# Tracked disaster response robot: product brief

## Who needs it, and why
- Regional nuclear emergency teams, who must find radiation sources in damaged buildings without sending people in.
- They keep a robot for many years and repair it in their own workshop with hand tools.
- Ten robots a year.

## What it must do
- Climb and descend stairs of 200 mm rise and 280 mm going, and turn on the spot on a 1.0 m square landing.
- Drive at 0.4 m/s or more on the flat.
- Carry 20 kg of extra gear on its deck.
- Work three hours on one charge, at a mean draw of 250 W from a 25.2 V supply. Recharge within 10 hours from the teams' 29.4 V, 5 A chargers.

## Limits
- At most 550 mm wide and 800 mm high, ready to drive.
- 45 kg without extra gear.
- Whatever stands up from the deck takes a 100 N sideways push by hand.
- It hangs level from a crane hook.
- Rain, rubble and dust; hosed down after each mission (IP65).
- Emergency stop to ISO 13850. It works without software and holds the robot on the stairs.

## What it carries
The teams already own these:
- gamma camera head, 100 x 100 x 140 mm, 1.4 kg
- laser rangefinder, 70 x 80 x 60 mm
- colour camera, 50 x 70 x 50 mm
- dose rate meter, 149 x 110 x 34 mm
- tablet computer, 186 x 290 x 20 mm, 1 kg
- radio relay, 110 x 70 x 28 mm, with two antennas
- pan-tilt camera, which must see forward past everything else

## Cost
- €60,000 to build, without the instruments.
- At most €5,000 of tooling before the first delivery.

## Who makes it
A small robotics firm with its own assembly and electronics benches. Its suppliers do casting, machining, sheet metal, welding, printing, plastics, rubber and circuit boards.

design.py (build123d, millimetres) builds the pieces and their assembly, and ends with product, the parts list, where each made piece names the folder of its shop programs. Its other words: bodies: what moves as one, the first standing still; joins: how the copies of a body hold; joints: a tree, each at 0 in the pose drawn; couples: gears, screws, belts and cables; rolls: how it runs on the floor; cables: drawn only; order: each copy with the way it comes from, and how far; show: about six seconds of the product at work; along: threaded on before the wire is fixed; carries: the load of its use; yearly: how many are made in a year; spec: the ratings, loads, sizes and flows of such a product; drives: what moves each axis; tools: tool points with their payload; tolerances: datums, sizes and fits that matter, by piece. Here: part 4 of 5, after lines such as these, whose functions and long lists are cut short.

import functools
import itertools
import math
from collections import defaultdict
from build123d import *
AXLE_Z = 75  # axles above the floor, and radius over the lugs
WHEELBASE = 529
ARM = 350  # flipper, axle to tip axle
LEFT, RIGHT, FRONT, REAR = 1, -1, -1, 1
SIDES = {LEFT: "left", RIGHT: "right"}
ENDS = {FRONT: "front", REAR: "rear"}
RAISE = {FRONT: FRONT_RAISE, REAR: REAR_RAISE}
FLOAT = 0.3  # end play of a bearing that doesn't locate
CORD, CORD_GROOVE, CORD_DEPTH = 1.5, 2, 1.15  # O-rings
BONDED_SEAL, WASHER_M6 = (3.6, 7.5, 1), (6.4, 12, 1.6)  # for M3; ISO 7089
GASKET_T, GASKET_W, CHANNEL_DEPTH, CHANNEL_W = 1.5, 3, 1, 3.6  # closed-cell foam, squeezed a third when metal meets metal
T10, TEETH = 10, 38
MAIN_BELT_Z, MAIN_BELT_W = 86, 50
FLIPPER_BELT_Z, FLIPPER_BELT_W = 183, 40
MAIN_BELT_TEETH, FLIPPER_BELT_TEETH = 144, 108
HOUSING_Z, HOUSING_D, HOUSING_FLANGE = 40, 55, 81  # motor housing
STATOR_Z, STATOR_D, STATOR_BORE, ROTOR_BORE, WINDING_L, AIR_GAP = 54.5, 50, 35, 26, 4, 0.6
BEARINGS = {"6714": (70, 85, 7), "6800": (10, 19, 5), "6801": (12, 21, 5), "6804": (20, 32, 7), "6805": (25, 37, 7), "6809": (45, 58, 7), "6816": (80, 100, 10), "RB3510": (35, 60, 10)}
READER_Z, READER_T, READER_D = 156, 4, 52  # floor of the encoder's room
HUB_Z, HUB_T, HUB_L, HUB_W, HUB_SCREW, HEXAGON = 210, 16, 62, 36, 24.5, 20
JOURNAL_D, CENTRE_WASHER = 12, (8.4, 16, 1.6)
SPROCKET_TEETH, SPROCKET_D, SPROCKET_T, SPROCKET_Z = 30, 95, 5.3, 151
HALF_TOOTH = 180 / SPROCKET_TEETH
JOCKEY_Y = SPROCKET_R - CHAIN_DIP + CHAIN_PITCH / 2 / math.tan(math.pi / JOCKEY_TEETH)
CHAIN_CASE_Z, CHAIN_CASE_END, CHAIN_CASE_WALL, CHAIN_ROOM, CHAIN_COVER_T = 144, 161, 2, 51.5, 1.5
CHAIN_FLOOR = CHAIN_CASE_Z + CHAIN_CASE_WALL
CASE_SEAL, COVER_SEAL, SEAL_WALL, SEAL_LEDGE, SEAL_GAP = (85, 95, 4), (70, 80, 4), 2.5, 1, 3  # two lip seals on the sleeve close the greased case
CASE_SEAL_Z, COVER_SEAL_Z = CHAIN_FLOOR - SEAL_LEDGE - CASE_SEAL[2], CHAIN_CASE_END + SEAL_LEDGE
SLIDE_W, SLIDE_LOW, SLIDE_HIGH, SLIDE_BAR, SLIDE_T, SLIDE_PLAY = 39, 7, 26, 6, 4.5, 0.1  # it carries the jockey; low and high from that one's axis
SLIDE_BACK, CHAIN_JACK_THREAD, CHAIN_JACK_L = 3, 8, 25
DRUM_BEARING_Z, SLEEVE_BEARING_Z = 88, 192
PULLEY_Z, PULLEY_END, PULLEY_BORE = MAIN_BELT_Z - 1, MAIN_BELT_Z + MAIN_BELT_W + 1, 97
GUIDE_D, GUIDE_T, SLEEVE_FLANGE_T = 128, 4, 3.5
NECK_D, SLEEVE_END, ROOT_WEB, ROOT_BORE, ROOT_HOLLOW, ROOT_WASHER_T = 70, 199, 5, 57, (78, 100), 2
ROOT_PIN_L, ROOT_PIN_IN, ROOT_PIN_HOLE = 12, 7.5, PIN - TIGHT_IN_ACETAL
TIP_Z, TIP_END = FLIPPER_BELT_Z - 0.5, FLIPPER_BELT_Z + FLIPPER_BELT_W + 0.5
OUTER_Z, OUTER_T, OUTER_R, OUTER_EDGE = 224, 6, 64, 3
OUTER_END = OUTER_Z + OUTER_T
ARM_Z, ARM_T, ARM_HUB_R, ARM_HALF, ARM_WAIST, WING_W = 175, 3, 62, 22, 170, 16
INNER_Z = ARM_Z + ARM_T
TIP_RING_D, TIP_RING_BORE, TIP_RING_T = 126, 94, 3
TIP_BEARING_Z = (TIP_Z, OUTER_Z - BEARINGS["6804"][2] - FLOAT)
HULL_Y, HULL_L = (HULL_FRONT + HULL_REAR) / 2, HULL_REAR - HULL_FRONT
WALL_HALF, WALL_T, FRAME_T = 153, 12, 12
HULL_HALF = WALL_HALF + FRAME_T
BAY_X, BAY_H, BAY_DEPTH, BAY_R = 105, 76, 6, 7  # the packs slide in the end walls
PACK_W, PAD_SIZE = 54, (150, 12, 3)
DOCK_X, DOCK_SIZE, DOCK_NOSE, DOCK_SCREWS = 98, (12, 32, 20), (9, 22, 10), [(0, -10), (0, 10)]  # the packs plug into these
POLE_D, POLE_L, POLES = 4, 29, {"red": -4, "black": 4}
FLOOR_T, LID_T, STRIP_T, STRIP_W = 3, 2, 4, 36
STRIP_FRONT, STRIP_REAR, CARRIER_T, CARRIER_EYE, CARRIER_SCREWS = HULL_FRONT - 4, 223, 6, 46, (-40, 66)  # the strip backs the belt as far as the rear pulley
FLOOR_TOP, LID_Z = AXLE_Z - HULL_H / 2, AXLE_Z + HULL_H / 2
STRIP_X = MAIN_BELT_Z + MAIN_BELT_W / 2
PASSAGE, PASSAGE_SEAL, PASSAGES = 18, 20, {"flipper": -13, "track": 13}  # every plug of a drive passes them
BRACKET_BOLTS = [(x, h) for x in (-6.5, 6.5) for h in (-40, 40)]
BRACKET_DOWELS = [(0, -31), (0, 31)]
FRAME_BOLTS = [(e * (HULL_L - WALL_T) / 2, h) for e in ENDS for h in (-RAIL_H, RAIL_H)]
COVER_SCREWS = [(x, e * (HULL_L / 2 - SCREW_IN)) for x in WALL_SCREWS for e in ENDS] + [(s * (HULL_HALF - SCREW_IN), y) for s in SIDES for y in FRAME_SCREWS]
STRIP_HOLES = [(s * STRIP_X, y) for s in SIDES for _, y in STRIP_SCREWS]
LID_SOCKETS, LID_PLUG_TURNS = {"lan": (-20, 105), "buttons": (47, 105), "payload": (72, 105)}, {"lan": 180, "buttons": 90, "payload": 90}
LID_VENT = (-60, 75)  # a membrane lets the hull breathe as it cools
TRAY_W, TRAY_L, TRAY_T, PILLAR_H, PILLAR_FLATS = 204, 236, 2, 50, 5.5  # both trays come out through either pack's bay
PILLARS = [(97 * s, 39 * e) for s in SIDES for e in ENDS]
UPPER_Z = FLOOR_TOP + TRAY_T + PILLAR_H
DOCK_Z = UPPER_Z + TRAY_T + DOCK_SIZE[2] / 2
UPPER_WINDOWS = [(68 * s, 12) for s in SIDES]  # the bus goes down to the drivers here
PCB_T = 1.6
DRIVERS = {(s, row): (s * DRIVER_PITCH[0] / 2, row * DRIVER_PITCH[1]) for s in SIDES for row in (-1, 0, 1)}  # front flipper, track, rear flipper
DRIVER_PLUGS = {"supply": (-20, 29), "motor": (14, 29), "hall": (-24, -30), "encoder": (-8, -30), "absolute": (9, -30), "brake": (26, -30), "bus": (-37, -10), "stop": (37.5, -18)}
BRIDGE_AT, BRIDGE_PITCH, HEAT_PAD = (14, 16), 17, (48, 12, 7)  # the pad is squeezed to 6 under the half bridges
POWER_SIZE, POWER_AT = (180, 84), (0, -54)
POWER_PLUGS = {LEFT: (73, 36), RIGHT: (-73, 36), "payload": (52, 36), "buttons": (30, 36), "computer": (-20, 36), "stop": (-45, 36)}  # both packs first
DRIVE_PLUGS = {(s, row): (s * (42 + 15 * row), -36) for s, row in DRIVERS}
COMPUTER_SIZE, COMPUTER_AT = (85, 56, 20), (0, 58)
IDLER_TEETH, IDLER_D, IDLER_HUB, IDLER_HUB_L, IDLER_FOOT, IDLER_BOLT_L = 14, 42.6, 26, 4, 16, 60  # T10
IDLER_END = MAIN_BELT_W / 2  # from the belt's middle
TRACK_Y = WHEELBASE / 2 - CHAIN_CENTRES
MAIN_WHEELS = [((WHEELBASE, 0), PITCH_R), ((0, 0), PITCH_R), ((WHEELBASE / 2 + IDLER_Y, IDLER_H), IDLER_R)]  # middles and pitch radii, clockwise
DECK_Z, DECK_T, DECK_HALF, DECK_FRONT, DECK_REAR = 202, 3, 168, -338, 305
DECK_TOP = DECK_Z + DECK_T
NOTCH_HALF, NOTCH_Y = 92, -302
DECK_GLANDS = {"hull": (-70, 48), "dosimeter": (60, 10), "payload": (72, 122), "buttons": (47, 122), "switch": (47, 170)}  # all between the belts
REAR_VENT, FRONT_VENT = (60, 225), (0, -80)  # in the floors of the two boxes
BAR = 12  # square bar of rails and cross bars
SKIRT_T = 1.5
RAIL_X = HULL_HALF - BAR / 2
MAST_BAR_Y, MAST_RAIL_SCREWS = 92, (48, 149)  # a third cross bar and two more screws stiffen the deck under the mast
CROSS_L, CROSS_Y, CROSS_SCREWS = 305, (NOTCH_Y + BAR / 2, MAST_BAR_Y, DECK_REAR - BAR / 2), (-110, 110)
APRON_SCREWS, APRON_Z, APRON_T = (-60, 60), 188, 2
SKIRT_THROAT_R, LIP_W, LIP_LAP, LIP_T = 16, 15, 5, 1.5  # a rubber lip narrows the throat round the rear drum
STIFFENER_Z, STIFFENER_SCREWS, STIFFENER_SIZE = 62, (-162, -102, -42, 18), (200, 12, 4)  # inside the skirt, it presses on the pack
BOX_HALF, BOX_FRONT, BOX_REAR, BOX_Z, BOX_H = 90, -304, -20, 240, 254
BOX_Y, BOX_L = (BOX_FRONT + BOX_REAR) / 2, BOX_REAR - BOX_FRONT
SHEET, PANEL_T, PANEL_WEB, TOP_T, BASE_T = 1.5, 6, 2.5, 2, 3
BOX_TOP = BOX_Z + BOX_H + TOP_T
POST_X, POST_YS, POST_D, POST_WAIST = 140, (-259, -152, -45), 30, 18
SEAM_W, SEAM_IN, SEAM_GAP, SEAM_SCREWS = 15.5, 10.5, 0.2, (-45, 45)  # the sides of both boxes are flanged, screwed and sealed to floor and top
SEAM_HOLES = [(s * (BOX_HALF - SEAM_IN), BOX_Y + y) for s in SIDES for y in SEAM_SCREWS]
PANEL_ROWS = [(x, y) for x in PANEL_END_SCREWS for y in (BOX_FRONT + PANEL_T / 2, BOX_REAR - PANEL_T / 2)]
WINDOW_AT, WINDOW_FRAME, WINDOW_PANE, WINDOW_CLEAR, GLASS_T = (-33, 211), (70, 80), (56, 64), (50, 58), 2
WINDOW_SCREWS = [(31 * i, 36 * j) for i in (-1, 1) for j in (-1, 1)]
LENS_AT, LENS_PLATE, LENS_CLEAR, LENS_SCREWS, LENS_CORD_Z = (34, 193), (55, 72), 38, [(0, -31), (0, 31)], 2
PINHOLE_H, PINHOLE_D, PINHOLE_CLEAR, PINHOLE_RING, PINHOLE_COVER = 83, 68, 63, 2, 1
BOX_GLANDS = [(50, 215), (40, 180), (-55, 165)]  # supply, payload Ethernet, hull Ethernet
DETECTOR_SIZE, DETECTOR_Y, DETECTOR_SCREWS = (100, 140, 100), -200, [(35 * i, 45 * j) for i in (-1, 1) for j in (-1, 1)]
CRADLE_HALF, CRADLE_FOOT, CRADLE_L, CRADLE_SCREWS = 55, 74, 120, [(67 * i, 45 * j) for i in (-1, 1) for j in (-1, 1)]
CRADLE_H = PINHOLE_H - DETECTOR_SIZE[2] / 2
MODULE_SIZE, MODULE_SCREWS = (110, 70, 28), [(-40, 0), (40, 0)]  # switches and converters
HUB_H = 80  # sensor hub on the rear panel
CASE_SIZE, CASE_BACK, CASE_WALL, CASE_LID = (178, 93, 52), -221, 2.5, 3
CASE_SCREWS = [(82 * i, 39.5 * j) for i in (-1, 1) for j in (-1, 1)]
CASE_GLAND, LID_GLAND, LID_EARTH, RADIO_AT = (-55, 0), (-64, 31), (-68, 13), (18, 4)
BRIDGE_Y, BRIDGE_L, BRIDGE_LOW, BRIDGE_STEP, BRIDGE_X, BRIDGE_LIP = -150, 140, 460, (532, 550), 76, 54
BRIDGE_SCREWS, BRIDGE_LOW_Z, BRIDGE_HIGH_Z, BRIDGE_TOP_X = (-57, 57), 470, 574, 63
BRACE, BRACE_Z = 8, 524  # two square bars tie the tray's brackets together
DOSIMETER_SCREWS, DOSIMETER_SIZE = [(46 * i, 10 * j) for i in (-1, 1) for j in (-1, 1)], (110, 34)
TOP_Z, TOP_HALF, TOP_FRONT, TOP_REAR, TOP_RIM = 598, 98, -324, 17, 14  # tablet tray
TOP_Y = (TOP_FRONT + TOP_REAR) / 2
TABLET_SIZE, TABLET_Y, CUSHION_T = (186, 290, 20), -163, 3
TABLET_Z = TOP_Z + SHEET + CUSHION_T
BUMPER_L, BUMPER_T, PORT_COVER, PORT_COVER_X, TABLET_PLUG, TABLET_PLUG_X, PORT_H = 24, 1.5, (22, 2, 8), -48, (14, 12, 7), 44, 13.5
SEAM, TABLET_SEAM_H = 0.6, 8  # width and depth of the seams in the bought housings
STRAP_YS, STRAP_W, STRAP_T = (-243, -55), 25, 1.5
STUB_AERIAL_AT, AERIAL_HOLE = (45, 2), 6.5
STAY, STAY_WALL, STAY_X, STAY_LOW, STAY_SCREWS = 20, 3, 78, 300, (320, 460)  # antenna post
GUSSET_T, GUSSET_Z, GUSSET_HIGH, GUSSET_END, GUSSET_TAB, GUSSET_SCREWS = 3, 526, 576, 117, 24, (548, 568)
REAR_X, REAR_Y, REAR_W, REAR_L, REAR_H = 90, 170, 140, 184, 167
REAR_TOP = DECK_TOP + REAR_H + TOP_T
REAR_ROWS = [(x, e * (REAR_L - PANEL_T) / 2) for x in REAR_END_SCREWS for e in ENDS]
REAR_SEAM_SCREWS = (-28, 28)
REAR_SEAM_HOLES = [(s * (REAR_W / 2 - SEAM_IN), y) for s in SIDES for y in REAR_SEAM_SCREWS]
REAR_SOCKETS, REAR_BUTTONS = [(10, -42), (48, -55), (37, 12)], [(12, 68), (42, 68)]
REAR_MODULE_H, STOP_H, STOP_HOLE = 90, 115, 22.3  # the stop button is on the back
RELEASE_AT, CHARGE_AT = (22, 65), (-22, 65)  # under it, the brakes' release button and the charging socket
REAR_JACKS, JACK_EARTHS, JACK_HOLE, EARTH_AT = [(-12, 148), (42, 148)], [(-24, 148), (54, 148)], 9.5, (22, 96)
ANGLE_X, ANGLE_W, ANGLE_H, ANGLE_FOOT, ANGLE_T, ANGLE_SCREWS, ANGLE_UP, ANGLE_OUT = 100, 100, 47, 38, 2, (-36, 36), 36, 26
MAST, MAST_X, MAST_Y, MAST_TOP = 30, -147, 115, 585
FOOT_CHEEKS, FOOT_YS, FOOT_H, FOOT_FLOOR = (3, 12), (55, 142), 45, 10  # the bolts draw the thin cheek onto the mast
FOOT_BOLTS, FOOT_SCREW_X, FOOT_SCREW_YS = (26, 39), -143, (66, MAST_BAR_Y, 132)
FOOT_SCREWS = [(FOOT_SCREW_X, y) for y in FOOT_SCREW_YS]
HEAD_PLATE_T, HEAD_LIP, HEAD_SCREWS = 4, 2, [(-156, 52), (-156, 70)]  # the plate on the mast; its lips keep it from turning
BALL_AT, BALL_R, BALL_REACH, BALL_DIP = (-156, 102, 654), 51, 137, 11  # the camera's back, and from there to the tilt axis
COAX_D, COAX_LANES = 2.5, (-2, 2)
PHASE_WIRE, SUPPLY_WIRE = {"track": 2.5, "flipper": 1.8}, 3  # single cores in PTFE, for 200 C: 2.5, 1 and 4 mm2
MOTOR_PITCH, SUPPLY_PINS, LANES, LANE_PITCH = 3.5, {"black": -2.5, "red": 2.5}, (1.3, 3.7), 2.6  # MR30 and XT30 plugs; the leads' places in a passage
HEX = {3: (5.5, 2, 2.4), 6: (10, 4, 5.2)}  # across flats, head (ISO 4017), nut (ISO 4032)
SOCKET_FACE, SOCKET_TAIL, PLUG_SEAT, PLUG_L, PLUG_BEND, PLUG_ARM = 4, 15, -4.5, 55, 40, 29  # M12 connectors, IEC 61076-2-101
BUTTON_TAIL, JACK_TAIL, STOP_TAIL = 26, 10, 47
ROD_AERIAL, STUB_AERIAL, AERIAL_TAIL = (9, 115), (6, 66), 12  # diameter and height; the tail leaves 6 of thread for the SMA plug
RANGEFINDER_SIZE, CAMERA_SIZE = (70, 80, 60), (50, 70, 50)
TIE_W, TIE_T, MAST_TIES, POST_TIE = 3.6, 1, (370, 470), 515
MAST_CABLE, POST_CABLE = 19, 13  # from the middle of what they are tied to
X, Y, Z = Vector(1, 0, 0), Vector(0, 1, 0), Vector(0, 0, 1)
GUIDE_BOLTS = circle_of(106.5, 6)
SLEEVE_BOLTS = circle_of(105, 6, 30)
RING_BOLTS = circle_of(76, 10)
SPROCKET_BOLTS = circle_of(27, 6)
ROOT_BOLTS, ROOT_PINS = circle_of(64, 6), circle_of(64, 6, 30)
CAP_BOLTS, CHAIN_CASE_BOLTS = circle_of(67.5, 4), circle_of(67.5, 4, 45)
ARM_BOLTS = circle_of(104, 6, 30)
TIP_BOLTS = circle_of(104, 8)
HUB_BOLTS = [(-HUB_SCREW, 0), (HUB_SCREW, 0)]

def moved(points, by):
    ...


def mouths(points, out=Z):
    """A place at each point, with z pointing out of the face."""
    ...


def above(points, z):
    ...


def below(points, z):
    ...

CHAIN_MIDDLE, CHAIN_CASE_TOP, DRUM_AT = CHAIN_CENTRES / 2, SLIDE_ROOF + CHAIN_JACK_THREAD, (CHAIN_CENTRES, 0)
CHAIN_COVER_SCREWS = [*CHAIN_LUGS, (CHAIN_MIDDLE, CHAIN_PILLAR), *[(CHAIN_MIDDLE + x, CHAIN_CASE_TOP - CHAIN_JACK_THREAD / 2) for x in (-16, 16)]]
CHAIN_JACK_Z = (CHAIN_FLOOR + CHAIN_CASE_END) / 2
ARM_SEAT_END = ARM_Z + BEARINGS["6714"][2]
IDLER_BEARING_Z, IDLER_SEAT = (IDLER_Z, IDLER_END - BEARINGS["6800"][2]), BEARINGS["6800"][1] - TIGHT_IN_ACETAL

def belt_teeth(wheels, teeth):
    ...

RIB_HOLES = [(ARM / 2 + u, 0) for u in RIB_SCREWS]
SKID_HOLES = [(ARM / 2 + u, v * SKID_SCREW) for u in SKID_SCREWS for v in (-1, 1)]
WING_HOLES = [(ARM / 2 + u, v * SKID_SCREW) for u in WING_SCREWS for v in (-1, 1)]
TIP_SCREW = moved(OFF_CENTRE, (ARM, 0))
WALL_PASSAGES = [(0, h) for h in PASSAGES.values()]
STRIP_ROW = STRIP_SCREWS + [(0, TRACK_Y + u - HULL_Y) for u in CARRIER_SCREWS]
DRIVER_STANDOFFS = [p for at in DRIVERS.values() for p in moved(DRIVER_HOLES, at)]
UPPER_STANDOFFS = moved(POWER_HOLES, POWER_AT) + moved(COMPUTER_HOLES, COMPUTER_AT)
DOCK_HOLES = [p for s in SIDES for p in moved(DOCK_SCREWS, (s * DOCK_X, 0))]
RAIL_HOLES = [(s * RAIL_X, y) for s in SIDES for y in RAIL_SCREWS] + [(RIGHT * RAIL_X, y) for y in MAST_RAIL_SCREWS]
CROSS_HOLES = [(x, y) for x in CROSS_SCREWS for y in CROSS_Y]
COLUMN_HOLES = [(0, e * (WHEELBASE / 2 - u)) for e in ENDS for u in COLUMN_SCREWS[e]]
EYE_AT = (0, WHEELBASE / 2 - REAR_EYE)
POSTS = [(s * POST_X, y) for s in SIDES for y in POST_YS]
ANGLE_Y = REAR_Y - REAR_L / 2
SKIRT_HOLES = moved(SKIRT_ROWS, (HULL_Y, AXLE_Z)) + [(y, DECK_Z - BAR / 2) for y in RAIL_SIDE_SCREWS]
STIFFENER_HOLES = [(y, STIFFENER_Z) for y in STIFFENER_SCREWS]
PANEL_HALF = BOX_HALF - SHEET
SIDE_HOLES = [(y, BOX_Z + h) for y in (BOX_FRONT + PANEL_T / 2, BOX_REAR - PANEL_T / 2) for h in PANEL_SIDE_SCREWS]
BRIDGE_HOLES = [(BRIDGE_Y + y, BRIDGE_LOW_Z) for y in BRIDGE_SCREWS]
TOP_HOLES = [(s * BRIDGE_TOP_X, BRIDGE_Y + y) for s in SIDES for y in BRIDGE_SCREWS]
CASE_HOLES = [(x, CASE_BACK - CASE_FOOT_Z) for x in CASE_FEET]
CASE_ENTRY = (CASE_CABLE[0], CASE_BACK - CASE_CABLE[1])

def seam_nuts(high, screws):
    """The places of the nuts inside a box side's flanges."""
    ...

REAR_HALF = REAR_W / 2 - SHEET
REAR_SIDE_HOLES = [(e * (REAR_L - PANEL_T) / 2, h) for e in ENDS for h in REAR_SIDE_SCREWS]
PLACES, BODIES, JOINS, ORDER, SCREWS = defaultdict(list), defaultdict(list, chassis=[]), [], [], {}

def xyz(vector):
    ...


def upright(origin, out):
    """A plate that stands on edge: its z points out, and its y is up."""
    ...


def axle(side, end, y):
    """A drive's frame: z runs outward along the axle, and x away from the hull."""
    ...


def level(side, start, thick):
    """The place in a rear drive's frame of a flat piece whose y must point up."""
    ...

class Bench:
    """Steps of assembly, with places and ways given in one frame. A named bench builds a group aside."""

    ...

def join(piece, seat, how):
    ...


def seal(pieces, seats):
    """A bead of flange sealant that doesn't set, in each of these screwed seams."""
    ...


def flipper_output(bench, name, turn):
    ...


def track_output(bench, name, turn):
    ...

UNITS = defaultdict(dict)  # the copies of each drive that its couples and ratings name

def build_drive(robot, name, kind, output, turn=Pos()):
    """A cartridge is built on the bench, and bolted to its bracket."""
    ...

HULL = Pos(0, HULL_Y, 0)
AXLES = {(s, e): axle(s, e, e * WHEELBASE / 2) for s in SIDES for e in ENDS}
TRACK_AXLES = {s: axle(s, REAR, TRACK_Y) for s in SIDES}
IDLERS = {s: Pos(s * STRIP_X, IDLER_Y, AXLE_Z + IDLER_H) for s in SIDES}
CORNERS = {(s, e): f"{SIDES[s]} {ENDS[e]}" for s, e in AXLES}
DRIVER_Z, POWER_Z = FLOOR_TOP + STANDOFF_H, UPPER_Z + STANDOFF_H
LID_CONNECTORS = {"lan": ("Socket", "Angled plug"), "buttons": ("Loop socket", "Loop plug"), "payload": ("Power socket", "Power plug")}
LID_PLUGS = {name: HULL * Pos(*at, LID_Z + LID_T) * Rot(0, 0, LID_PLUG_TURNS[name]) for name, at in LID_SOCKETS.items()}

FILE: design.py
def build_hull(robot):
    walls = {e: robot.at(upright((0, HULL_Y + e * HULL_L / 2, AXLE_Z), Y * -e)) for e in ENDS}
    plates = {e: walls[e].put("End wall") for e in ENDS}
    for s in SIDES:
        side = robot.at(upright((s * WALL_HALF, HULL_Y, AXLE_Z), X * s))
        frame = side.put("Side frame")
        seal([frame], plates.values())
        side.put("Side gasket", Z, 10, Pos(0, 0, FRAME_T - CHANNEL_DEPTH), glue=frame)
        side.screw("Cap", 4, 16, above(FRAME_BOLTS, FRAME_T - 4.2))
    for e, wall in walls.items():
        wall.insert("Dowel", below(BRACKET_DOWELS, 6), 15, press=plates[e])
        wall.insert("Passage O-ring", below(WALL_PASSAGES, CORD_DEPTH - CORD / 2), 10)
        robot.put(f"{ENDS[e].title()} bracket", Y * e, 30, upright((0, e * WHEELBASE / 2, AXLE_Z), X * -e), glue=plates[e])  # flange sealant round the bolts
        wall.screw("Cap", 6, 25, above(BRACKET_BOLTS, WALL_T))
    for s, e in AXLES:  # their leads are drawn in while the track drives' bore is still open
        build_drive(robot.at(AXLES[s, e]), f"{CORNERS[s, e]} flipper", "Flipper", flipper_output, Rot(0, 0, s * e * RAISE[e]))
    for s in SIDES:
        build_drive(robot.at(TRACK_AXLES[s]), f"{SIDES[s]} track", "Track", track_output)

    hull = robot.at(HULL)
    floor, lower, upper, lid = hull.aside("floor"), hull.aside("driver tray"), hull.aside("upper tray"), hull.aside("lid")
    tray = lower.put("Driver tray", at=Pos(0, 0, FLOOR_TOP))
    lower.insert("Standoff", above(DRIVER_STANDOFFS, FLOOR_TOP), 12, -Z, press=tray)
    lower.insert("Heat pad", [Pos(x, y, FLOOR_TOP + TRAY_T) for x, y in moved(DRIVERS.values(), BRIDGE_AT)], 12, glue=tray)
    lower.insert("Driver board", above(DRIVERS.values(), DRIVER_Z), 20)
    lower.screw("Button", 3, 6, above(DRIVER_STANDOFFS, DRIVER_Z + PCB_T))
    upper.insert("Standoff", above(UPPER_STANDOFFS, UPPER_Z), 12, -Z, press=upper.put("Upper tray", at=Pos(0, 0, UPPER_Z)))
    upper.put("Power board", at=Pos(*POWER_AT, POWER_Z))
    upper.put("Control computer", at=Pos(*COMPUTER_AT, POWER_Z))
    upper.screw("Button", 3, 6, above(UPPER_STANDOFFS, POWER_Z + PCB_T))
    for s in SIDES:
        dock = upper.at(Pos(s * DOCK_X, 0, UPPER_Z + TRAY_T) * Rot(0, 0, 90 - 90 * s))
        pins = mouths([(-DOCK_SIZE[0] / 2, y, DOCK_SIZE[2] / 2) for y in POLES.values()], X)
        dock.step([dock.copy("Pack dock"), *[dock.copy("Dock contact", pin) for pin in pins]], Z, 30)
    upper.screw("Button", 3, 8, below(DOCK_HOLES, UPPER_Z))
    bottom = floor.put("Hull floor", at=Pos(0, 0, FLOOR_TOP - FLOOR_T))
    floor.put("Hull gasket", Z, 10, Pos(0, 0, FLOOR_TOP - CHANNEL_DEPTH), glue=bottom)
    floor.fit(lower, Z, 30)
    floor.insert("Pillar", above(PILLARS, FLOOR_TOP + TRAY_T), 20)
    floor.screw("Flat", 3, 12, below(PILLARS, FLOOR_TOP - FLOOR_T), glue=bottom)  # bonded tight, they stay as studs
    hull.fit(floor, -Z, 80)
    hull.screw("Button", 3, 8, below(COVER_SCREWS, FLOOR_TOP - FLOOR_T))
    hull.fit(upper, Z, 60)
    hull.screw("Button", 3, 6, above(PILLARS, UPPER_Z + TRAY_T))
    top = lid.put("Hull lid", at=Pos(0, 0, LID_Z))
    lid.put("Hull gasket", -Z, 10, Pos(0, 0, LID_Z + CHANNEL_DEPTH - GASKET_T), glue=top)
    for name, (socket, _) in LID_CONNECTORS.items():
        lid.mount(socket, Pos(*LID_SOCKETS[name], LID_Z + LID_T), LID_T, "Lock nut M16")
    lid.mount("Vent", Pos(*LID_VENT, LID_Z + LID_T), LID_T, "Lock nut M16")
    hull.fit(lid, Z, 30)
    hull.screw("Button", 3, 8, above(COVER_SCREWS + STRIP_HOLES, LID_Z + LID_T))
    for name, (_, plug) in LID_CONNECTORS.items():
        robot.put(plug, Z, 15, LID_PLUGS[name])


def build_belt(bench, name, kind, place):
    group = bench.at(place).aside(f"{name} belt")
    belt = group.put(f"{kind} belt")
    group.put(f"{kind} tread", "poured", overmould=belt)  # it is pressed and vulcanised on the toothed belt
    bench.fit(group, Z, 150)
    return belt


def build_tensioner(robot, s):
    """The belt slips on with the idlers low in their slot. They are then lifted with 100 N, which gives 400 N in each run, and their bolt is tightened."""
    seat, name, idlers = robot.at(IDLERS[s]), f"{SIDES[s]} track", {}
    axis = Vector(MAIN_WHEELS[2][0])
    tooth = min((place.position - axis for place in belt_teeth(MAIN_WHEELS, MAIN_BELT_TEETH)), key=lambda reach: reach.length)  # it lies in a gap of each idler
    halves = {half: seat.at(Plane(origin=(0, 0, 0), x_dir=(0, tooth.X, tooth.Y), z_dir=X * way).location) for half, way in (("outer", s), ("inner", -s))}
    for half, bench in halves.items():
        wheel = bench.aside(f"{SIDES[s]} {half} idler wheel", f"{SIDES[s]} {half} idler")
        idlers[wheel.body] = wheel.put("Belt idler")
        for z, way in zip(IDLER_BEARING_Z, (-Z, Z)):
            wheel.bearing("6800", z, way, 10, "chassis", wheel.body, pressed_in=idlers[wheel.body])
        bench.put("Idler axle", Z, 30)
        bench.fit(wheel, Z, 25)
        bench.put("Idler washer", Z, 10, Pos(0, 0, IDLER_END + FLOAT))
    face = Pos(0, 0, IDLER_END + FLOAT + WASHER_M6[2])
    halves["outer"].put(f"Hexagon screw M6x{IDLER_BOLT_L}", Z, IDLER_BOLT_L + 1, face)
    halves["inner"].put("Nut M6", Z, 10, face)
    UNITS[name]["idlers"] = idlers


def build_chain(robot, s, drum):
    name, face, case = f"{SIDES[s]} track", SPROCKET_Z + SPROCKET_T, robot.at(TRACK_AXLES[s])
    shaft, wheel = case.at(Pos(), f"{name} shaft"), Pos(0, 0, SPROCKET_Z) * Rot(0, 0, HALF_TOOTH)
    back, loop, front = (case.aside(f"{SIDES[s]} chain {group}") for group in ("case", "set", "cover"))
    tray = back.put(f"{SIDES[s].title()} chain case")
    back.put("Chain case seal", -Z, 10, *below([DRUM_AT], CASE_SEAL_Z + CASE_SEAL[2]), press=tray)
    case.fit(back, Z, 80)
    case.screw("Button", 3, 12, above(CHAIN_CASE_BOLTS, CHAIN_FLOOR))
    UNITS[name]["sprockets"] = [loop.put("Drive sprocket", Z, 20, wheel, shaft.body), loop.put("Ring sprocket", Z, 20, Pos(*DRUM_AT) * wheel, drum.body)]

    seat = Pos(CHAIN_MIDDLE, s * JOCKEY_Y) * Rot(0, 0, 90 - 90 * s)
    turret = case.at(seat)
    slide, jockey = turret.aside(f"{SIDES[s]} jockey slide"), turret.aside(f"{SIDES[s]} jockey wheel", f"{SIDES[s]} jockey")
    UNITS[name]["jockey"] = jockey.put("Jockey sprocket", at=Pos(0, 0, SPROCKET_Z) * Rot(0, 0, 90))
    jockey.bearing("6800", SPROCKET_Z, -Z, 10, "chassis", jockey.body, pressed_in=UNITS[name]["jockey"])
    slide.put("Jockey slide")
    slide.fit(jockey, Z, 15)
    slide.put("End washer", Z, 10, Pos(0, 0, SPROCKET_Z + BEARINGS["6800"][2]))
    slide.screw("Cap", 3, 8, above([(0, 0)], SPROCKET_Z + BEARINGS["6800"][2] + 1))
    loop.at(seat).fit(slide, Z, 30)
    # The endless chain is greased and laid round its sprockets on the bench, and goes into its case together with them
    UNITS[name]["chain"] = loop.put("Chain", "wound", at=level(s, SPROCKET_Z + SPROCKET_T / 2, 0))
    case.fit(loop, Z, 90)
    shaft.screw("Button", 5, 12, above(SPROCKET_BOLTS, face))
    drum.screw("Button", 3, 12, above(RING_BOLTS, face))
    head = SLIDE_HIGH + CHAIN_JACK_L
    turret.jack(6, CHAIN_JACK_L, *mouths([(0, head, CHAIN_JACK_Z)], Y), JOCKEY_Y + head - CHAIN_CASE_TOP)
    cover = front.put(f"{SIDES[s].title()} chain cover")
    front.put("Chain cover seal", Z, 10, Pos(*DRUM_AT, COVER_SEAL_Z), press=cover)
    case.fit(front, Z, 60)
    case.screw("Button", 3, 8, above([(x, s * y) for x, y in CHAIN_COVER_SCREWS], CHAIN_CASE_END + CHAIN_COVER_T))
    seal([tray], [cover, UNITS[name]["cap"]])


def build_track(robot, s):
    name = f"{SIDES[s]} track"
    drums = {e: robot.at(AXLES[s, e], f"{CORNERS[s, e]} drum") for e in ENDS}
    for e, drum in drums.items():
        wheel, cartridge = drum.aside(f"{CORNERS[s, e]} pulley"), UNITS[f"{CORNERS[s, e]} flipper"]
        UNITS[name][e] = wheel.put("Main pulley")
        inner, _ = wheel.bearing("6816", DRUM_BEARING_Z, -Z, 20, "chassis", drum.body, pressed_in=UNITS[name][e])
        join(inner, cartridge["tube"], "glue")
        wheel.put("Guide ring", -Z, 20)
        wheel.screw("Button", 3, 10, below(GUIDE_BOLTS, PULLEY_Z - GUIDE_T))
        drum.fit(wheel, Z, 160)
    robot.at(TRACK_AXLES[s]).put("Strip carrier", Z, 60, level(s, STRIP_X - CARRIER_T / 2, CARRIER_T))
    under = robot.at(HULL * Pos(s * STRIP_X, 0, FLOOR_TOP - FLOOR_T) * Rot(0, 180, 0))
    under.put("Slide strip", Z, 20)
    under.screw("Flat", 3, 12, above(STRIP_ROW, STRIP_T))
    build_tensioner(robot, s)
    UNITS[name]["belt"] = build_belt(robot.at(axle(s, REAR, -WHEELBASE / 2)), name, "Main", level(s, MAIN_BELT_Z, MAIN_BELT_W))
    for e, drum in drums.items():
        cartridge = UNITS[f"{CORNERS[s, e]} flipper"]
        cartridge["sleeve"] = drum.put("Sleeve", Z, 100)
        drum.screw("Flat", 4, 10, above(SLEEVE_BOLTS, PULLEY_END + SLEEVE_FLANGE_T))
        drum.bearing("6809", SLEEVE_BEARING_Z, Z, 40, "chassis", drum.body, pressed_in=cartridge["sleeve"])
        drum.put("Circlip 45", Z, 40, Pos(0, 0, SLEEVE_END + FLOAT), "chassis", snap=cartridge["nose"])
    build_chain(robot, s, drums[REAR])


def build_bay(robot, s):
    """The packs are charged in place. To change one on the finished robot, its skirt is lifted behind the flippers and drawn off above them."""
    pack = robot.put("Battery pack", X * s, 80, Pos(s * (BAY_X + PACK_W / 2), HULL_Y, AXLE_Z) * Rot(0, 0, 90 - 90 * s))
    robot.put("Pack pad", X * s, 20, upright((s * (BAY_X + PACK_W), HULL_Y, STIFFENER_Z), X * s), glue=pack)
    group, outside = robot.aside(f"{SIDES[s]} skirt"), s * (HULL_HALF + SKIRT_T)

    def layer(middle, thick):
        return upright((s * middle - thick / 2, 0, 0), X)

    skirt = group.put("Skirt", at=layer(HULL_HALF + SKIRT_T / 2, SKIRT_T))
    group.put("Skirt lip", X * s, 10, layer(HULL_HALF + SKIRT_T + LIP_T / 2, LIP_T), glue=skirt)
    seal([group.put("Skirt stiffener", X * -s, 10, layer(HULL_HALF - STIFFENER_SIZE[2] / 2, STIFFENER_SIZE[2]))], [skirt])
    group.insert("Bonded seal", mouths([(outside, y, z) for y, z in STIFFENER_HOLES], X * s), 10)  # these holes lie inside the bay's gasket
    group.screw("Button", 3, 6, mouths([(outside + s * BONDED_SEAL[2], y, z) for y, z in STIFFENER_HOLES], X * s))
    ORDER.extend([{"group": group.name, "steps": group.steps}, {"put": ["@" + group.name], "path": [[s * 5, 0, 0], [0, 0, 132], [s * 80, 0, 0]]}])
    robot.screw("Button", 3, 6, mouths([(outside, y, z) for y, z in SKIRT_HOLES], X * s))


def build_flipper(robot, s, e):
    name, angle = f"{CORNERS[s, e]} flipper", s * e * RAISE[e]
    flipper = robot.at(AXLES[s, e] * Rot(0, 0, angle), name)
    frame, middle = flipper.aside(f"{name} frame"), Pos(ARM / 2, 0, 0)
    frame.put("Flipper arm")
    inner, _ = frame.bearing("6714", ARM_Z, Z, 15, f"{CORNERS[s, e]} drum", name, pressed_in=frame.put("Arm housing", Z, 20))
    join(inner, UNITS[name]["sleeve"], "glue")  # a retaining compound of medium strength, which a puller breaks
    frame.screw("Flat", 3, 8, above(ARM_BOLTS, ARM_SEAT_END))
    frame.put("Flipper rib", at=Plane(origin=(ARM / 2, 0, (INNER_Z + OUTER_Z) / 2), x_dir=X, z_dir=-Y).location)
    frame.screw("Button", 4, 16, below(RIB_HOLES, ARM_Z))
    frame.insert("Skid", [middle, middle * Rot(0, 0, 180)], 20)
    frame.screw("Button", 3, 16, below(WING_HOLES, ARM_Z))
    frame.put("Tip axle", at=Pos(ARM, 0, 0))
    frame.screw("Button", 6, 16, below(TIP_SCREW, ARM_Z))
    tip = frame.at(Pos(ARM, 0, 0)).aside(f"{name} idler", f"{CORNERS[s, e]} tip")
    idler = tip.put("Tip pulley")
    for z, way in zip(TIP_BEARING_Z, (-Z, Z)):
        tip.bearing("6804", z, way, 15, name, tip.body, pressed_in=idler)
    tip.put("Tip ring", -Z, 15, Pos(0, 0, TIP_Z - TIP_RING_T))
    tip.screw("Flat", 3, 12, below(TIP_BOLTS, TIP_Z - TIP_RING_T))
    frame.fit(tip, Z, 60)
    flipper.fit(frame, Z, 70)

    pitch = 360 / TEETH
    turn = min(range(0, 360, 60), key=lambda a: abs((a - angle + pitch / 2) % pitch - pitch / 2))  # the teeth meet the belt's
    drum = robot.at(AXLES[s, e] * Rot(0, 0, turn), f"{CORNERS[s, e]} drum")
    pins = drum.insert("Root pin", above(ROOT_PINS, SLEEVE_END - ROOT_PIN_IN), 15, press=UNITS[name]["sleeve"])
    root = drum.put("Root pulley")
    for pin in pins:
        join(pin, root, "press")
    drum.put("Root washer", Z, 40, Pos(0, 0, SLEEVE_END + ROOT_WEB))
    drum.screw("Cap", 3, 14, above(ROOT_BOLTS, SLEEVE_END + ROOT_WEB + ROOT_WASHER_T))
    flipper.put("Flipper hub", Z, 30, Pos(0, 0, HUB_Z))
    UNITS[name].update(pulleys=[idler, root], belt=build_belt(flipper, name, "Flipper", Pos(0, 0, FLIPPER_BELT_Z)))
    flipper.put("Flipper plate", Z, 30)
    flipper.put("Centre washer", Z, 10, Pos(0, 0, OUTER_END))
    flipper.screw("Button", 8, 20, above([(0, 0)], OUTER_END + CENTRE_WASHER[2]))
    flipper.screw("Button", 6, 16, above(HUB_BOLTS + TIP_SCREW, OUTER_END))
    flipper.screw("Flat", 4, 16, above(RIB_HOLES, OUTER_END))
    flipper.screw("Flat", 3, 16, above(SKID_HOLES, OUTER_END))


def build_rear_box(deck, floor):
    box, ends, sides = deck.at(Pos(REAR_X, REAR_Y, DECK_TOP)).aside("rear box"), [], []
    for e, piece in ((FRONT, "Rear box front"), (REAR, "Rear box back")):
        end = box.at(upright((0, e * (REAR_L / 2 - PANEL_T), 0), Y * e))
        ends.append(end.put(piece))
        if e == FRONT:
            for place in above(REAR_JACKS, PANEL_T):
                end.mount("Coaxial jack", place, PANEL_WEB, "Jack nut", 30)
            end.screw("Button", 3, 5, above(JACK_EARTHS, PANEL_T), glue=ends[-1])
            end.screw("Button", 3, 8, above([EARTH_AT], PANEL_T), glue=ends[-1])
            end.put("Nut M3", -Z, 10, Pos(*EARTH_AT, PANEL_T - PANEL_WEB - HEX[3][2]))
        else:
            end.mount("Stop button", Pos(0, STOP_H, PANEL_T), PANEL_WEB, "Stop button nut", 100)
            end.mount("Release button", Pos(*RELEASE_AT, PANEL_T), PANEL_WEB, "Button nut")
            end.mount("Power socket", Pos(*CHARGE_AT, PANEL_T), PANEL_WEB, "Lock nut M16")
            end.put("Socket cap", Z, 15, Pos(*CHARGE_AT, PANEL_T))
    for s, module in ((LEFT, "Payload supply"), (RIGHT, "Network switch")):
        side = box.at(upright((s * REAR_HALF, 0, 0), X * s))
        panel = side.aside(f"rear box {SIDES[s]} side")
        sides.append(panel.put("Rear box side"))
        panel.insert("Clinch nut", seam_nuts(REAR_H, REAR_SEAM_SCREWS), 10, press=sides[-1])
        panel.put(module, -Z, 20, Pos(0, REAR_MODULE_H, 0) * Rot(0, 180, 0))
        panel.screw("Button", 3, 8, above(moved(MODULE_SCREWS, (0, REAR_MODULE_H)), SHEET), glue=sides[-1])
        side.fit(panel, Z, 40)
        side.screw("Button", 3, 8, above(REAR_SIDE_HOLES, SHEET))
    top = box.at(Pos(0, 0, REAR_H))
    lid = top.aside("rear box lid")
    seal(sides, ends)
    seal(sides + ends, [floor, lid.put("Rear box lid")])
    for piece, place in zip(("Socket", "Payload socket", "Socket"), above(REAR_SOCKETS, TOP_T)):  # the 12 V outlet has a coding of its own
        lid.mount(piece, place, TOP_T, "Lock nut M16")
    for place in above(REAR_BUTTONS, TOP_T):
        lid.mount("Push button", place, TOP_T, "Button nut")
    top.fit(lid, Z, 40)
    top.screw("Button", 3, 8, above(REAR_ROWS, TOP_T))
    top.screw("Button", 3, 6, above(REAR_SEAM_HOLES, TOP_T))
    deck.fit(box, Z, 30)
    deck.screw("Button", 3, 10, below(moved(REAR_ROWS, (REAR_X, REAR_Y)), DECK_Z))
    deck.screw("Button", 3, 8, below(moved(REAR_SEAM_HOLES, (REAR_X, REAR_Y)), DECK_Z))
    angle = deck.at(Pos(ANGLE_X, ANGLE_Y, DECK_TOP) * Rot(0, 0, -90))
    angle.put("Box angle", Y, 120)
    angle.screw("Button", 4, 8, mouths([(ANGLE_T, y, ANGLE_UP) for y in ANGLE_SCREWS], X))
    angle.screw("Button", 3, 5, above([(ANGLE_OUT, y) for y in ANGLE_SCREWS], ANGLE_T))


def build_deck(robot):
    deck, rail = robot.aside("deck"), DECK_Z - BAR / 2
    plate = deck.put("Deck", at=Pos(0, 0, DECK_Z))
    deck.insert("Deck rail", [Pos(s * RAIL_X, 0, rail) for s in SIDES], 20, -Z)
    deck.insert("Cross bar", [Pos(0, y, rail) for y in CROSS_Y], 20, -Z)
    deck.screw("Button", 4, 12, above(RAIL_HOLES + CROSS_HOLES, DECK_TOP))
    deck.insert("Post", above(POSTS, DECK_TOP), 20)
    deck.screw("Button", 8, 16, below(POSTS, DECK_Z))
    deck.put("Mast foot", at=Pos(MAST_X, MAST_Y, DECK_TOP))
    deck.screw("Button", 5, 12, below([(x, y) for x, y in FOOT_SCREWS if y != MAST_BAR_Y], DECK_Z))
    deck.screw("Button", 5, 25, below([(FOOT_SCREW_X, MAST_BAR_Y)], DECK_Z - BAR))
    for place in above(DECK_GLANDS.values(), DECK_TOP):
        deck.mount("Cable gland", place, DECK_T, "Lock nut M16")
    deck.mount("Vent", *below([REAR_VENT], DECK_Z), DECK_T, "Lock nut M16")
    build_rear_box(deck, plate)
    robot.fit(deck, Z, 40)
    robot.screw("Button", 6, 16, above(COLUMN_HOLES, DECK_TOP))
    robot.put("Eye bolt", Z, 15, Pos(*EYE_AT, DECK_TOP))
    apron = robot.at(upright((0, NOTCH_Y, 0), -Y))
    apron.put("Apron")
    apron.screw("Button", 4, 12, above([(x, rail) for x in APRON_SCREWS], APRON_T))


CASE = upright((0, CASE_BACK, BOX_TOP + CASE_SIZE[1] / 2), -Y)
ROD_AERIAL_AT = (STAY_X + STAY / 2 - GUSSET_TAB / 2 - 1, GUSSET_END - GUSSET_TAB / 2)


def build_front_box(robot):
    box, floor = robot.aside("front box"), BOX_Z - BASE_T
    base = box.put("Base plate", at=Pos(0, 0, floor))
    box.mount("Vent", *below([FRONT_VENT], floor), BASE_T, "Lock nut M16")
    stand = box.at(Pos(0, DETECTOR_Y, BOX_Z))
    detector = stand.aside("detector")
    detector.put("Cradle")
    detector.put("Gamma detector", at=Pos(0, 0, CRADLE_H))
    detector.screw("Button", 4, 8, below(DETECTOR_SCREWS, CRADLE_H - SHEET))
    stand.fit(detector, Z, 20)
    stand.screw("Button", 3, 5, above(CRADLE_SCREWS, SHEET))

    face = box.at(upright((0, BOX_FRONT + PANEL_T, BOX_Z), -Y)).aside("front face")
    panel = face.put("Front panel")
    face.put("Pinhole cover", at=Pos(0, PINHOLE_H, PANEL_T - PINHOLE_RING - PINHOLE_COVER))
    face.put("Pinhole ring", at=Pos(0, PINHOLE_H, PANEL_T - PINHOLE_RING), glue=panel)
    face.put("Window pane", at=Pos(*WINDOW_AT, PANEL_T - GLASS_T), glue=panel)  # bedded in sealant
    for at, frame, sensor, screws in ((WINDOW_AT, "Window frame", "Rangefinder", WINDOW_SCREWS), (LENS_AT, "Lens plate", "Box camera", LENS_SCREWS)):
        port = face.at(Pos(*at, 0))
        bezel = port.put(frame, at=Pos(0, 0, PANEL_T))
        seal([bezel], [panel])
        group = port.aside(sensor.lower())
        group.put(sensor)
        if at == LENS_AT:
            group.put("Lens O-ring", Z, 15, Pos(0, 0, LENS_CORD_Z + CORD_GROOVE / 2))
        port.fit(group, -Z, 60)
        port.screw("Button", 3, 14, above(screws, PANEL_T + GLASS_T), glue=bezel)
    back = box.at(upright((0, BOX_REAR - PANEL_T, BOX_Z), Y)).aside("rear face")
    ends, sides = [panel, back.put("Rear panel")], []
    back.put("Sensor hub", -Z, 20, Pos(0, HUB_H, PANEL_T - PANEL_WEB) * Rot(0, 180, 0))
    back.screw("Button", 3, 8, above(moved(MODULE_SCREWS, (0, HUB_H)), PANEL_T), glue=ends[-1])
    for place in above([(-x, h) for x, h in BOX_GLANDS], PANEL_T):
        back.mount("Cable gland", place, PANEL_WEB, "Lock nut M16")
    box.fit(face, -Y, 80)
    box.fit(back, Y, 50)
    box.screw("Button", 3, 10, below(PANEL_ROWS, floor))
    for s, piece in ((LEFT, "Side panel"), (RIGHT, "Right side panel")):
        side = box.aside(f"front box {SIDES[s]} side")
        sheet = side.at(upright((s * PANEL_HALF, BOX_Y, BOX_Z), X * s))
        sides.append(sheet.put(piece))
        sheet.insert("Clinch nut", seam_nuts(BOX_H, SEAM_SCREWS), 10, press=sides[-1])
        side.insert("Clinch nut", mouths([(s * PANEL_HALF, y, z) for y, z in BRIDGE_HOLES], X * -s), 10, press=sides[-1])
        box.fit(side, X * s, 80)
        box.screw("Button", 3, 8, mouths([(s * BOX_HALF, y, z) for y, z in SIDE_HOLES], X * s))
    box.screw("Button", 3, 8, below(SEAM_HOLES, floor))

    top = box.aside("radio")
    case = top.at(CASE)
    shell = case.put("Radio case")
    roof = top.put("Top plate", -Z, 20, Pos(0, 0, BOX_TOP - TOP_T))
    top.screw("Flat", 3, 8, below(CASE_HOLES, BOX_TOP - TOP_T))
    top.mount("Cable gland", below([CASE_ENTRY], BOX_TOP - TOP_T)[0], TOP_T + CASE_WALL, "Lock nut M16")
    case.put("Radio relay", at=Pos(*RADIO_AT, CASE_WALL))
    case.screw("Button", 3, 8, below(moved(MODULE_SCREWS, RADIO_AT), 0), glue=shell)
    case.mount("Twin gland", below([CASE_GLAND], 0)[0], CASE_WALL, "Lock nut M16")
    cover = case.at(Pos(0, 0, CASE_SIZE[2])).aside("radio lid")
    lid = cover.put("Radio lid")
    seal([lid, roof], [shell])
    cover.screw("Button", 3, 8, above([LID_EARTH], CASE_LID), glue=lid)
    cover.put("Nut M3", -Z, 10, Pos(*LID_EARTH, -HEX[3][2]))
    cover.mount("Cable gland", Pos(*LID_GLAND, CASE_LID), CASE_LID, "Lock nut M16")
    case.fit(cover, Z, 20)
    case.screw("Button", 3, 10, above(CASE_SCREWS, CASE_SIZE[2] + CASE_LID))
    box.fit(top, Z, 40)
    box.screw("Button", 3, 8, above(PANEL_ROWS, BOX_TOP))
    box.screw("Button", 3, 6, above(SEAM_HOLES, BOX_TOP))
    seal(sides, ends)
    seal(sides + ends, [base, roof])
    robot.fit(box, Z, 30)
    robot.insert("Eye bolt", [Pos(x, y, BOX_Z) for x, y in POSTS if y != POST_YS[1]], 15)
    robot.screw("Button", 8, 12, above([(x, y) for x, y in POSTS if y == POST_YS[1]], BOX_Z))


def build_top(robot):
    bridge = robot.aside("bridge")
    bridge.put("Dosimeter", at=Pos(0, BRIDGE_Y, BRIDGE_HIGH_Z))
    for s in SIDES:
        side = bridge.at(Pos(0, BRIDGE_Y, 0) * Rot(0, 0, 90 - 90 * s))
        bracket = side.aside(f"{SIDES[s]} tray bracket")
        bracket.insert("Clinch nut", below([(BRIDGE_TOP_X, y) for y in BRIDGE_SCREWS], TOP_Z - SHEET), 10, press=bracket.put("Tray bracket"))
        side.fit(bracket, X, 40)
        side.screw("Button", 3, 8, mouths([(BRIDGE_X, y, BRIDGE_HIGH_Z + h) for y, h in DOSIMETER_SCREWS], X))
    robot.fit(bridge, Z, 140)
    robot.screw("Button", 3, 6, [place for s in SIDES for place in mouths([(s * (BOX_HALF + SHEET), y, z) for y, z in BRIDGE_HOLES], X * s)])
    for y in BRIDGE_SCREWS:
        robot.put("Bracket brace", Y, BRIDGE_L, Pos(0, BRIDGE_Y + y, BRACE_Z))
        robot.screw("Button", 3, 8, [place for s in SIDES for place in mouths([(s * (BOX_HALF + SHEET), BRIDGE_Y + y, BRACE_Z)], X * s)])
    post = robot.put("Antenna post", Y, 30, Pos(STAY_X, BOX_REAR + STAY / 2, 0))
    robot.screw("Cap", 4, 8, mouths([(STAY_X, BOX_REAR + STAY_WALL, z) for z in STAY_SCREWS], Y))
    robot.put("Post tie", "tied", at=Pos(STAY_X, BOX_REAR + STAY / 2, POST_TIE) * Rot(0, 0, 180), tie=post)
    robot.put("Antenna gusset", X, 40, Pos(STAY_X + STAY / 2, 0, 0))
    robot.screw("Button", 3, 6, mouths([(STAY_X + STAY / 2 + GUSSET_T, BOX_REAR + STAY / 2, z) for z in GUSSET_SCREWS], X))
    robot.mount("Rod antenna", Pos(*ROD_AERIAL_AT, GUSSET_Z + GUSSET_T), GUSSET_T, "Antenna nut", 30)
    tray = robot.put("Tablet tray", at=Pos(0, TOP_Y, TOP_Z))
    robot.screw("Button", 3, 6, above(TOP_HOLES, TOP_Z + SHEET))
    robot.mount("Stub antenna", Pos(*STUB_AERIAL_AT, TOP_Z + SHEET), SHEET, "Antenna nut", 30)
    cushion = robot.put("Cushion", at=Pos(0, TABLET_Y, TOP_Z + SHEET), glue=tray)
    robot.put("Tablet", at=Pos(0, TABLET_Y, TABLET_Z), rests=cushion)  # the two straps draw it into the cushion
    for y in STRAP_YS:
        robot.put("Strap", "tied", at=upright((0, y, 0), -Y), tie=tray)


CAMERA = upright(BALL_AT, -Y)

BALL = CAMERA * Pos(0, 0, BALL_REACH) * Rot(BALL_DIP, 0, 0)
PLUG_TURNS = (180, None, -135)  # to the mast, straight up, to the front box


def build_mast(robot):
    mast = robot.put("Mast", at=Pos(MAST_X, MAST_Y, 0))
    for z in MAST_TIES:
        robot.put("Mast tie", "tied", at=Pos(MAST_X, MAST_Y, z), tie=mast)
    robot.screw("Button", 5, 45, mouths([(MAST_X - MAST / 2 - FOOT_CHEEKS[0], MAST_Y, DECK_TOP + h) for h in FOOT_BOLTS], -X))
    robot.put("Head plate", at=Pos(0, 0, MAST_TOP))
    robot.screw("Button", 8, 16, above([(MAST_X, MAST_Y)], MAST_TOP + HEAD_PLATE_T))
    parts = [robot.copy("Camera base", CAMERA), robot.copy("Camera yoke", CAMERA, "camera yoke"), robot.copy("Camera ball", BALL, "camera ball"), robot.copy("Camera lens", BALL, "camera ball")]
    robot.step(parts, Z, 20)
    robot.screw("Button", 4, 12, below(HEAD_SCREWS, MAST_TOP - HEAD_LIP))
    for at, turn in zip(moved(REAR_SOCKETS, (REAR_X, REAR_Y)), PLUG_TURNS):
        robot.put("Angled plug" if turn else "Straight plug", Z, 15, Pos(*at, REAR_TOP) * Rot(0, 0, turn or 0))


def build_robot():
    robot = Bench()
    build_hull(robot)
    for s in SIDES:
        build_track(robot, s)
    build_deck(robot)
    for s, e in AXLES:
        build_flipper(robot, s, e)
    build_front_box(robot)
    build_top(robot)
    build_mast(robot)
    for s in SIDES:
        build_bay(robot, s)


build_robot()


# ================================================================ cables
def cable(d, finish, *corners, bend=3.7):
    """A lead through these corners, each rounded to so many diameters."""
    points = [Vector(p) for p in corners]
    ways = [(b - a).normalized() for a, b in zip(points, points[1:])]
    through = [(points[0], ways[0])]
    for corner, before, after in zip(points[1:], ways, ways[1:]):
        reach = max(bend * d * math.tan(math.radians(before.get_angle(after)) / 2), 1.5)
        through += [(corner - before * reach, before), (corner + after * reach, after)]
    return {"d": d, "finish": f"{finish} plastic", "through": [["chassis", xyz(p), xyz(way)] for p, way in (*through, (points[-1], ways[-1]))]}


def in_hull(at, z):
    return (at[0], HULL_Y + at[1], z)


def driver_plug(driver, plug, z=DRIVER_Z + PCB_T + 10, beside=0):
    return in_hull(moved(moved([DRIVER_PLUGS[plug]], DRIVERS[driver]), (beside, 0))[0], z)


def power_plug(at, out=0):
    """The mouth of a terminal on the power board, or a point so far out from it."""
    return (POWER_AT[0] + at[0], HULL_Y + POWER_AT[1] + at[1] + math.copysign(1, at[1]) * (5 + out), POWER_Z + PCB_T + 4)


def drive_leads(side, row):
    """They leave on the side away from the hull, cross between the two drives of an axle, and lie side by side in the bracket's passage."""
    kind = "flipper" if row else "track"
    end, axis, up, way = row or REAR, row * WHEELBASE / 2 if row else TRACK_Y, math.copysign(1, PASSAGES[kind]), abs(PASSAGES[kind])
    board, notch, (inner, outer), rows = STATOR_Z - WINDING_L - 1.5, HOUSING_Z + 1, LANES, [way + LANE_PITCH * (k - 1.5) for k in range(4)]
    leads = [  # plug, pin, diameter, colour, corners (away from the hull, toward the passage, out); the last lies in line with the passage
        *[("motor", MOTOR_PITCH * k, PHASE_WIRE[kind], "orange", [(22, LANE_PITCH * k, board), (30, LANE_PITCH * k, notch), (29, rows[1 + k], inner)]) for k in (-1, 0, 1)],
        ("hall", 0, 2, "grey", [(22, -2 * LANE_PITCH, board), (34, -2 * LANE_PITCH, notch), (34, rows[0], outer)]),
        ("brake", 0, 2, "red", [(19.5, rows[1], 28), (33, rows[1], 28), (33, rows[1], outer)]),
        ("encoder", 0, 2, "green", [(-6, 11.5, 7), (-24, rows[3], outer)]),
        *[("absolute", 0, 2, "green", [(24, 0, READER_Z - READER_T), (24, 0, 130), (31, 0, 123), (31, 0, 70), (33, 7, 50), (31, rows[3], inner)])] * abs(row),
    ]
    for plug, pin, d, colour, start in leads:
        _, high, out = start[-1]
        z = AXLE_Z + up * high - 19 * (not row)  # a track's leads dip under the upper tray
        inside = [in_hull((side * out, end * (HULL_L / 2 - WALL_T - along)), h) for along, h in ((8, AXLE_Z + up * high), (26, z))][:2 - abs(row)]
        yield cable(d, colour, *[(side * w, axis + end * u, AXLE_Z + up * h) for u, h, w in start], *inside, driver_plug((side, row), plug, z, pin), driver_plug((side, row), plug, beside=pin))


def hull_cables():
    low, high = DRIVER_Z + 27, power_plug((0, 0))[2]
    for driver, at in DRIVE_PLUGS.items():
        yield from drive_leads(*driver)
        for colour, pin in SUPPLY_PINS.items():
            start, turn = (power_plug((at[0] + pin, at[1]), out) for out in (-9, 16))
            yield cable(SUPPLY_WIRE, colour, start, turn, (*turn[:2], low), driver_plug(driver, "supply", low, pin), driver_plug(driver, "supply", beside=pin))
    for s in SIDES:
        for colour, y in POLES.items():
            end = power_plug(moved([POWER_PLUGS[s]], (math.copysign(3.6, -y), 0))[0], -11)
            yield cable(4, colour, in_hull((s * (DOCK_X - DOCK_SIZE[0] / 2), s * y), DOCK_Z), in_hull((end[0], s * y), DOCK_Z), end)
    front, window = COMPUTER_AT[1] - COMPUTER_SIZE[1] / 2, UPPER_WINDOWS[1]
    yield cable(3, "red", power_plug(POWER_PLUGS["computer"], -11), in_hull((POWER_PLUGS["computer"][0], front), high))
    ring = [(RIGHT, 0), (RIGHT, -1), (LEFT, -1), (LEFT, 0), (LEFT, 1), (RIGHT, 1)]
    yield cable(2.5, "violet", in_hull((-30, front), high), in_hull((-30, window[1]), high), in_hull(window, high), in_hull(window, low), driver_plug(ring[0], "bus", low), driver_plug(ring[0], "bus"))
    down = moved([window], (11, -10))[0]
    yield cable(3, "yellow", *[power_plug(POWER_PLUGS["stop"], out) for out in (-11, 1)], in_hull(down, high), in_hull(down, low), driver_plug(ring[0], "stop", low), driver_plug(ring[0], "stop"))
    for (a, b), (plug, d, colour) in itertools.product(zip(ring, ring[1:]), (("bus", 2.5, "violet"), ("stop", 3, "yellow"))):
        yield cable(d, colour, driver_plug(a, plug), driver_plug(a, plug, low - 4), driver_plug(b, plug, low - 4), driver_plug(b, plug))

    def to_lid(name):
        return in_hull(LID_SOCKETS[name], high), in_hull(LID_SOCKETS[name], LID_Z + LID_T - SOCKET_TAIL)

    yield cable(5, "#4aa3e0", in_hull((LID_SOCKETS["lan"][0], front + COMPUTER_SIZE[1]), high), *to_lid("lan"))
    for name, d, colour, straight in (("buttons", 5, "yellow", 9), ("payload", 6, "black", 27)):  # round the computer
        start, turn = (power_plug(POWER_PLUGS[name], out) for out in (-11, straight))
        yield cable(d, colour, start, turn, (LID_SOCKETS[name][0], turn[1] + 28, high), *to_lid(name), bend=3.1)


def payload_cables():
    under = DECK_Z - 24  # over the lid's plugs, and under the cross bar
    hub_front, hub_top = BOX_REAR - PANEL_WEB - MODULE_SIZE[2], BOX_Z + HUB_H + MODULE_SIZE[1] / 2
    supply, switch = (REAR_X + s * (REAR_HALF - MODULE_SIZE[2]) for s in SIDES)  # their inner faces
    low, top = (DECK_TOP + REAR_MODULE_H + way * MODULE_SIZE[1] / 2 for way in (-1, 1))
    (thick_x, thick_z), (thin_x, thin_z), (blue_x, blue_z) = moved(BOX_GLANDS, (0, BOX_Z))
    grey, thick, thin = moved(REAR_SOCKETS, (REAR_X, REAR_Y))
    arms = [Pos(*at, REAR_TOP + PLUG_BEND) * Rot(0, 0, turn) for at, turn in ((grey, PLUG_TURNS[0]), (thin, PLUG_TURNS[2]))]
    grey_start, thin_start = ([(arm * Pos(PLUG_ARM + out, 0, 0)).position for out in (0, 22)] for arm in arms)

    def from_lid(name, gland, high):
        """One bend leads from a plug to its gland, well inside the belts."""
        start = (LID_PLUGS[name] * Pos(PLUG_ARM, 0, PLUG_BEND)).position
        return start, (*DECK_GLANDS[gland], start.Z), (*DECK_GLANDS[gland], high)

    yield cable(5, "#4aa3e0", *from_lid("lan", "hull", 245), (-115, 75, 315), (blue_x, 25, blue_z), (blue_x, -50, blue_z), (-45, -40, hub_top))
    yield cable(6, "black", *from_lid("payload", "payload", low + 15), (supply, DECK_GLANDS["payload"][1], low + 15))
    yield cable(5, "yellow", *from_lid("buttons", "buttons", 242), (108, 175, low + 10), (supply, 175, low + 10))
    yield cable(7, "white", (*thick, REAR_TOP + PLUG_SEAT + PLUG_L), (*thick, 508), (74, 72, 508), (thick_x, 36, thick_z), (thick_x, -60, thick_z), (40, -38, hub_top), bend=4.2)
    yield cable(4.5, "white", *thin_start, (62, 116, 430), (thin_x, 45, thin_z), (thin_x, -50, thin_z), (20, -38, hub_top))
    yield cable(6, "light grey", *grey_start, (-5, 128, 405), (-30, 160, 250), (-110, 160, 250), (MAST_X + MAST_CABLE, MAST_Y, 340), (MAST_X + MAST_CABLE, MAST_Y, 500), (MAST_X + 20, 66, 570), (MAST_X + 20, 66, BALL_AT[2] - 39))
    stay = (STAY_X - POST_CABLE, BOX_REAR + STAY / 2)
    yield cable(5, "white", (stay[0], BRIDGE_Y + DOSIMETER_SIZE[0] / 2, BRIDGE_HIGH_Z), (*stay, BRIDGE_HIGH_Z), (*stay, 498), (66, 10, 478), (*DECK_GLANDS["dosimeter"], 450),
                (*DECK_GLANDS["dosimeter"], under), (DECK_GLANDS["dosimeter"][0], 135, under), (*DECK_GLANDS["switch"], under), (*DECK_GLANDS["switch"], low))

    # in the rear box
    pins, back = REAR_TOP - SOCKET_TAIL, REAR_Y + MODULE_SIZE[0] / 2
    for d, colour, (x, h), tail, y in ((4, "yellow", (0, STOP_H), STOP_TAIL, 190), (3, "yellow", RELEASE_AT, BUTTON_TAIL, 205), (4, "red", CHARGE_AT, SOCKET_TAIL, 220)):
        yield cable(d, colour, (supply, y, DECK_TOP + h), (REAR_X - x, y, DECK_TOP + h), (REAR_X - x, REAR_Y + REAR_L / 2 - tail, DECK_TOP + h))
    yield cable(3, "red", (supply, 150, low + 15), (switch, 150, low + 15))
    yield cable(3, "red", (thick[0], thick[1] + 6, top), (*thick, pins))
    for at in (grey, thin):
        yield cable(3, "grey", (switch, at[1], top - 6), (*at, top - 6), (*at, pins))
    for x, y in moved(REAR_BUTTONS, (REAR_X, REAR_Y)):
        yield cable(2, "black", (supply + 12, back, top - 22), (supply + 12, y, top - 22), (x + 2, y, top + 8), (x, y, REAR_TOP - BUTTON_TAIL))
    for x, z in moved(REAR_JACKS, (REAR_X, DECK_TOP)):
        yield cable(2, "black", (switch, 122, top - 25), (min(x, 118), 122, top - 25), (x, 102, z), (x, ANGLE_Y + JACK_TAIL, z))

    # in the front box
    eye = BOX_Z + PINHOLE_H
    yield cable(5, "black", (0, hub_front, eye), (0, DETECTOR_Y + DETECTOR_SIZE[1] / 2, eye))
    for (x, h), size in ((WINDOW_AT, RANGEFINDER_SIZE), (LENS_AT, CAMERA_SIZE)):
        yield cable(4, "black", (x, hub_front, eye + 20), (x, -90, eye + 20), (x, -90, BOX_Z + h), (x, BOX_FRONT + PANEL_T + size[2], BOX_Z + h))
    radio_side, radio_low = RADIO_AT[0] - MODULE_SIZE[0] / 2, BOX_TOP + CASE_SIZE[1] / 2 + RADIO_AT[1] - MODULE_SIZE[1] / 2
    yield cable(4, "blue", (48, hub_front, eye), (48, -110, eye), (CASE_ENTRY[0], -110, 452), (*CASE_ENTRY, 452), (*CASE_ENTRY, radio_low))

    # from the radio
    def in_case(*points):
        return [(CASE * Pos(p)).position for p in points]

    front, port = TABLET_Y - TABLET_SIZE[1] / 2 + SEAM - TABLET_PLUG[1], TABLET_Z + PORT_H
    yield cable(4, "black", *in_case((radio_side, LID_GLAND[1], 20), (*LID_GLAND, 20), (*LID_GLAND, 94)), (-5, -338, 582), (TABLET_PLUG_X, -346, port), (TABLET_PLUG_X, front, port))
    for lane, at, seat in zip(COAX_LANES, (ROD_AERIAL_AT, STUB_AERIAL_AT), (GUSSET_Z + GUSSET_T, TOP_Z + SHEET)):
        x, y = CASE_GLAND[0], CASE_GLAND[1] + lane
        yield cable(COAX_D, "black", *in_case((radio_side, y, 22), (x, y, 22), (x, y, -135)), (at[0] - 25, at[1] - 40, seat - 22), (*at, seat - 22), (*at, seat - AERIAL_TAIL))


# ================================================================ what is made, and what is bought
AL, HARD_AL, SHEET_AL, BAR_AL = "aluminium 6061-T6", "aluminium 7075-T6", "aluminium 5052-H32", "aluminium 6063-T6"
BLACK, RED, BARE, STEEL = "#151618 anodised aluminium", "#a01c28 anodised aluminium", "aluminium", "steel"
MATT = "#1b1c1e paint"
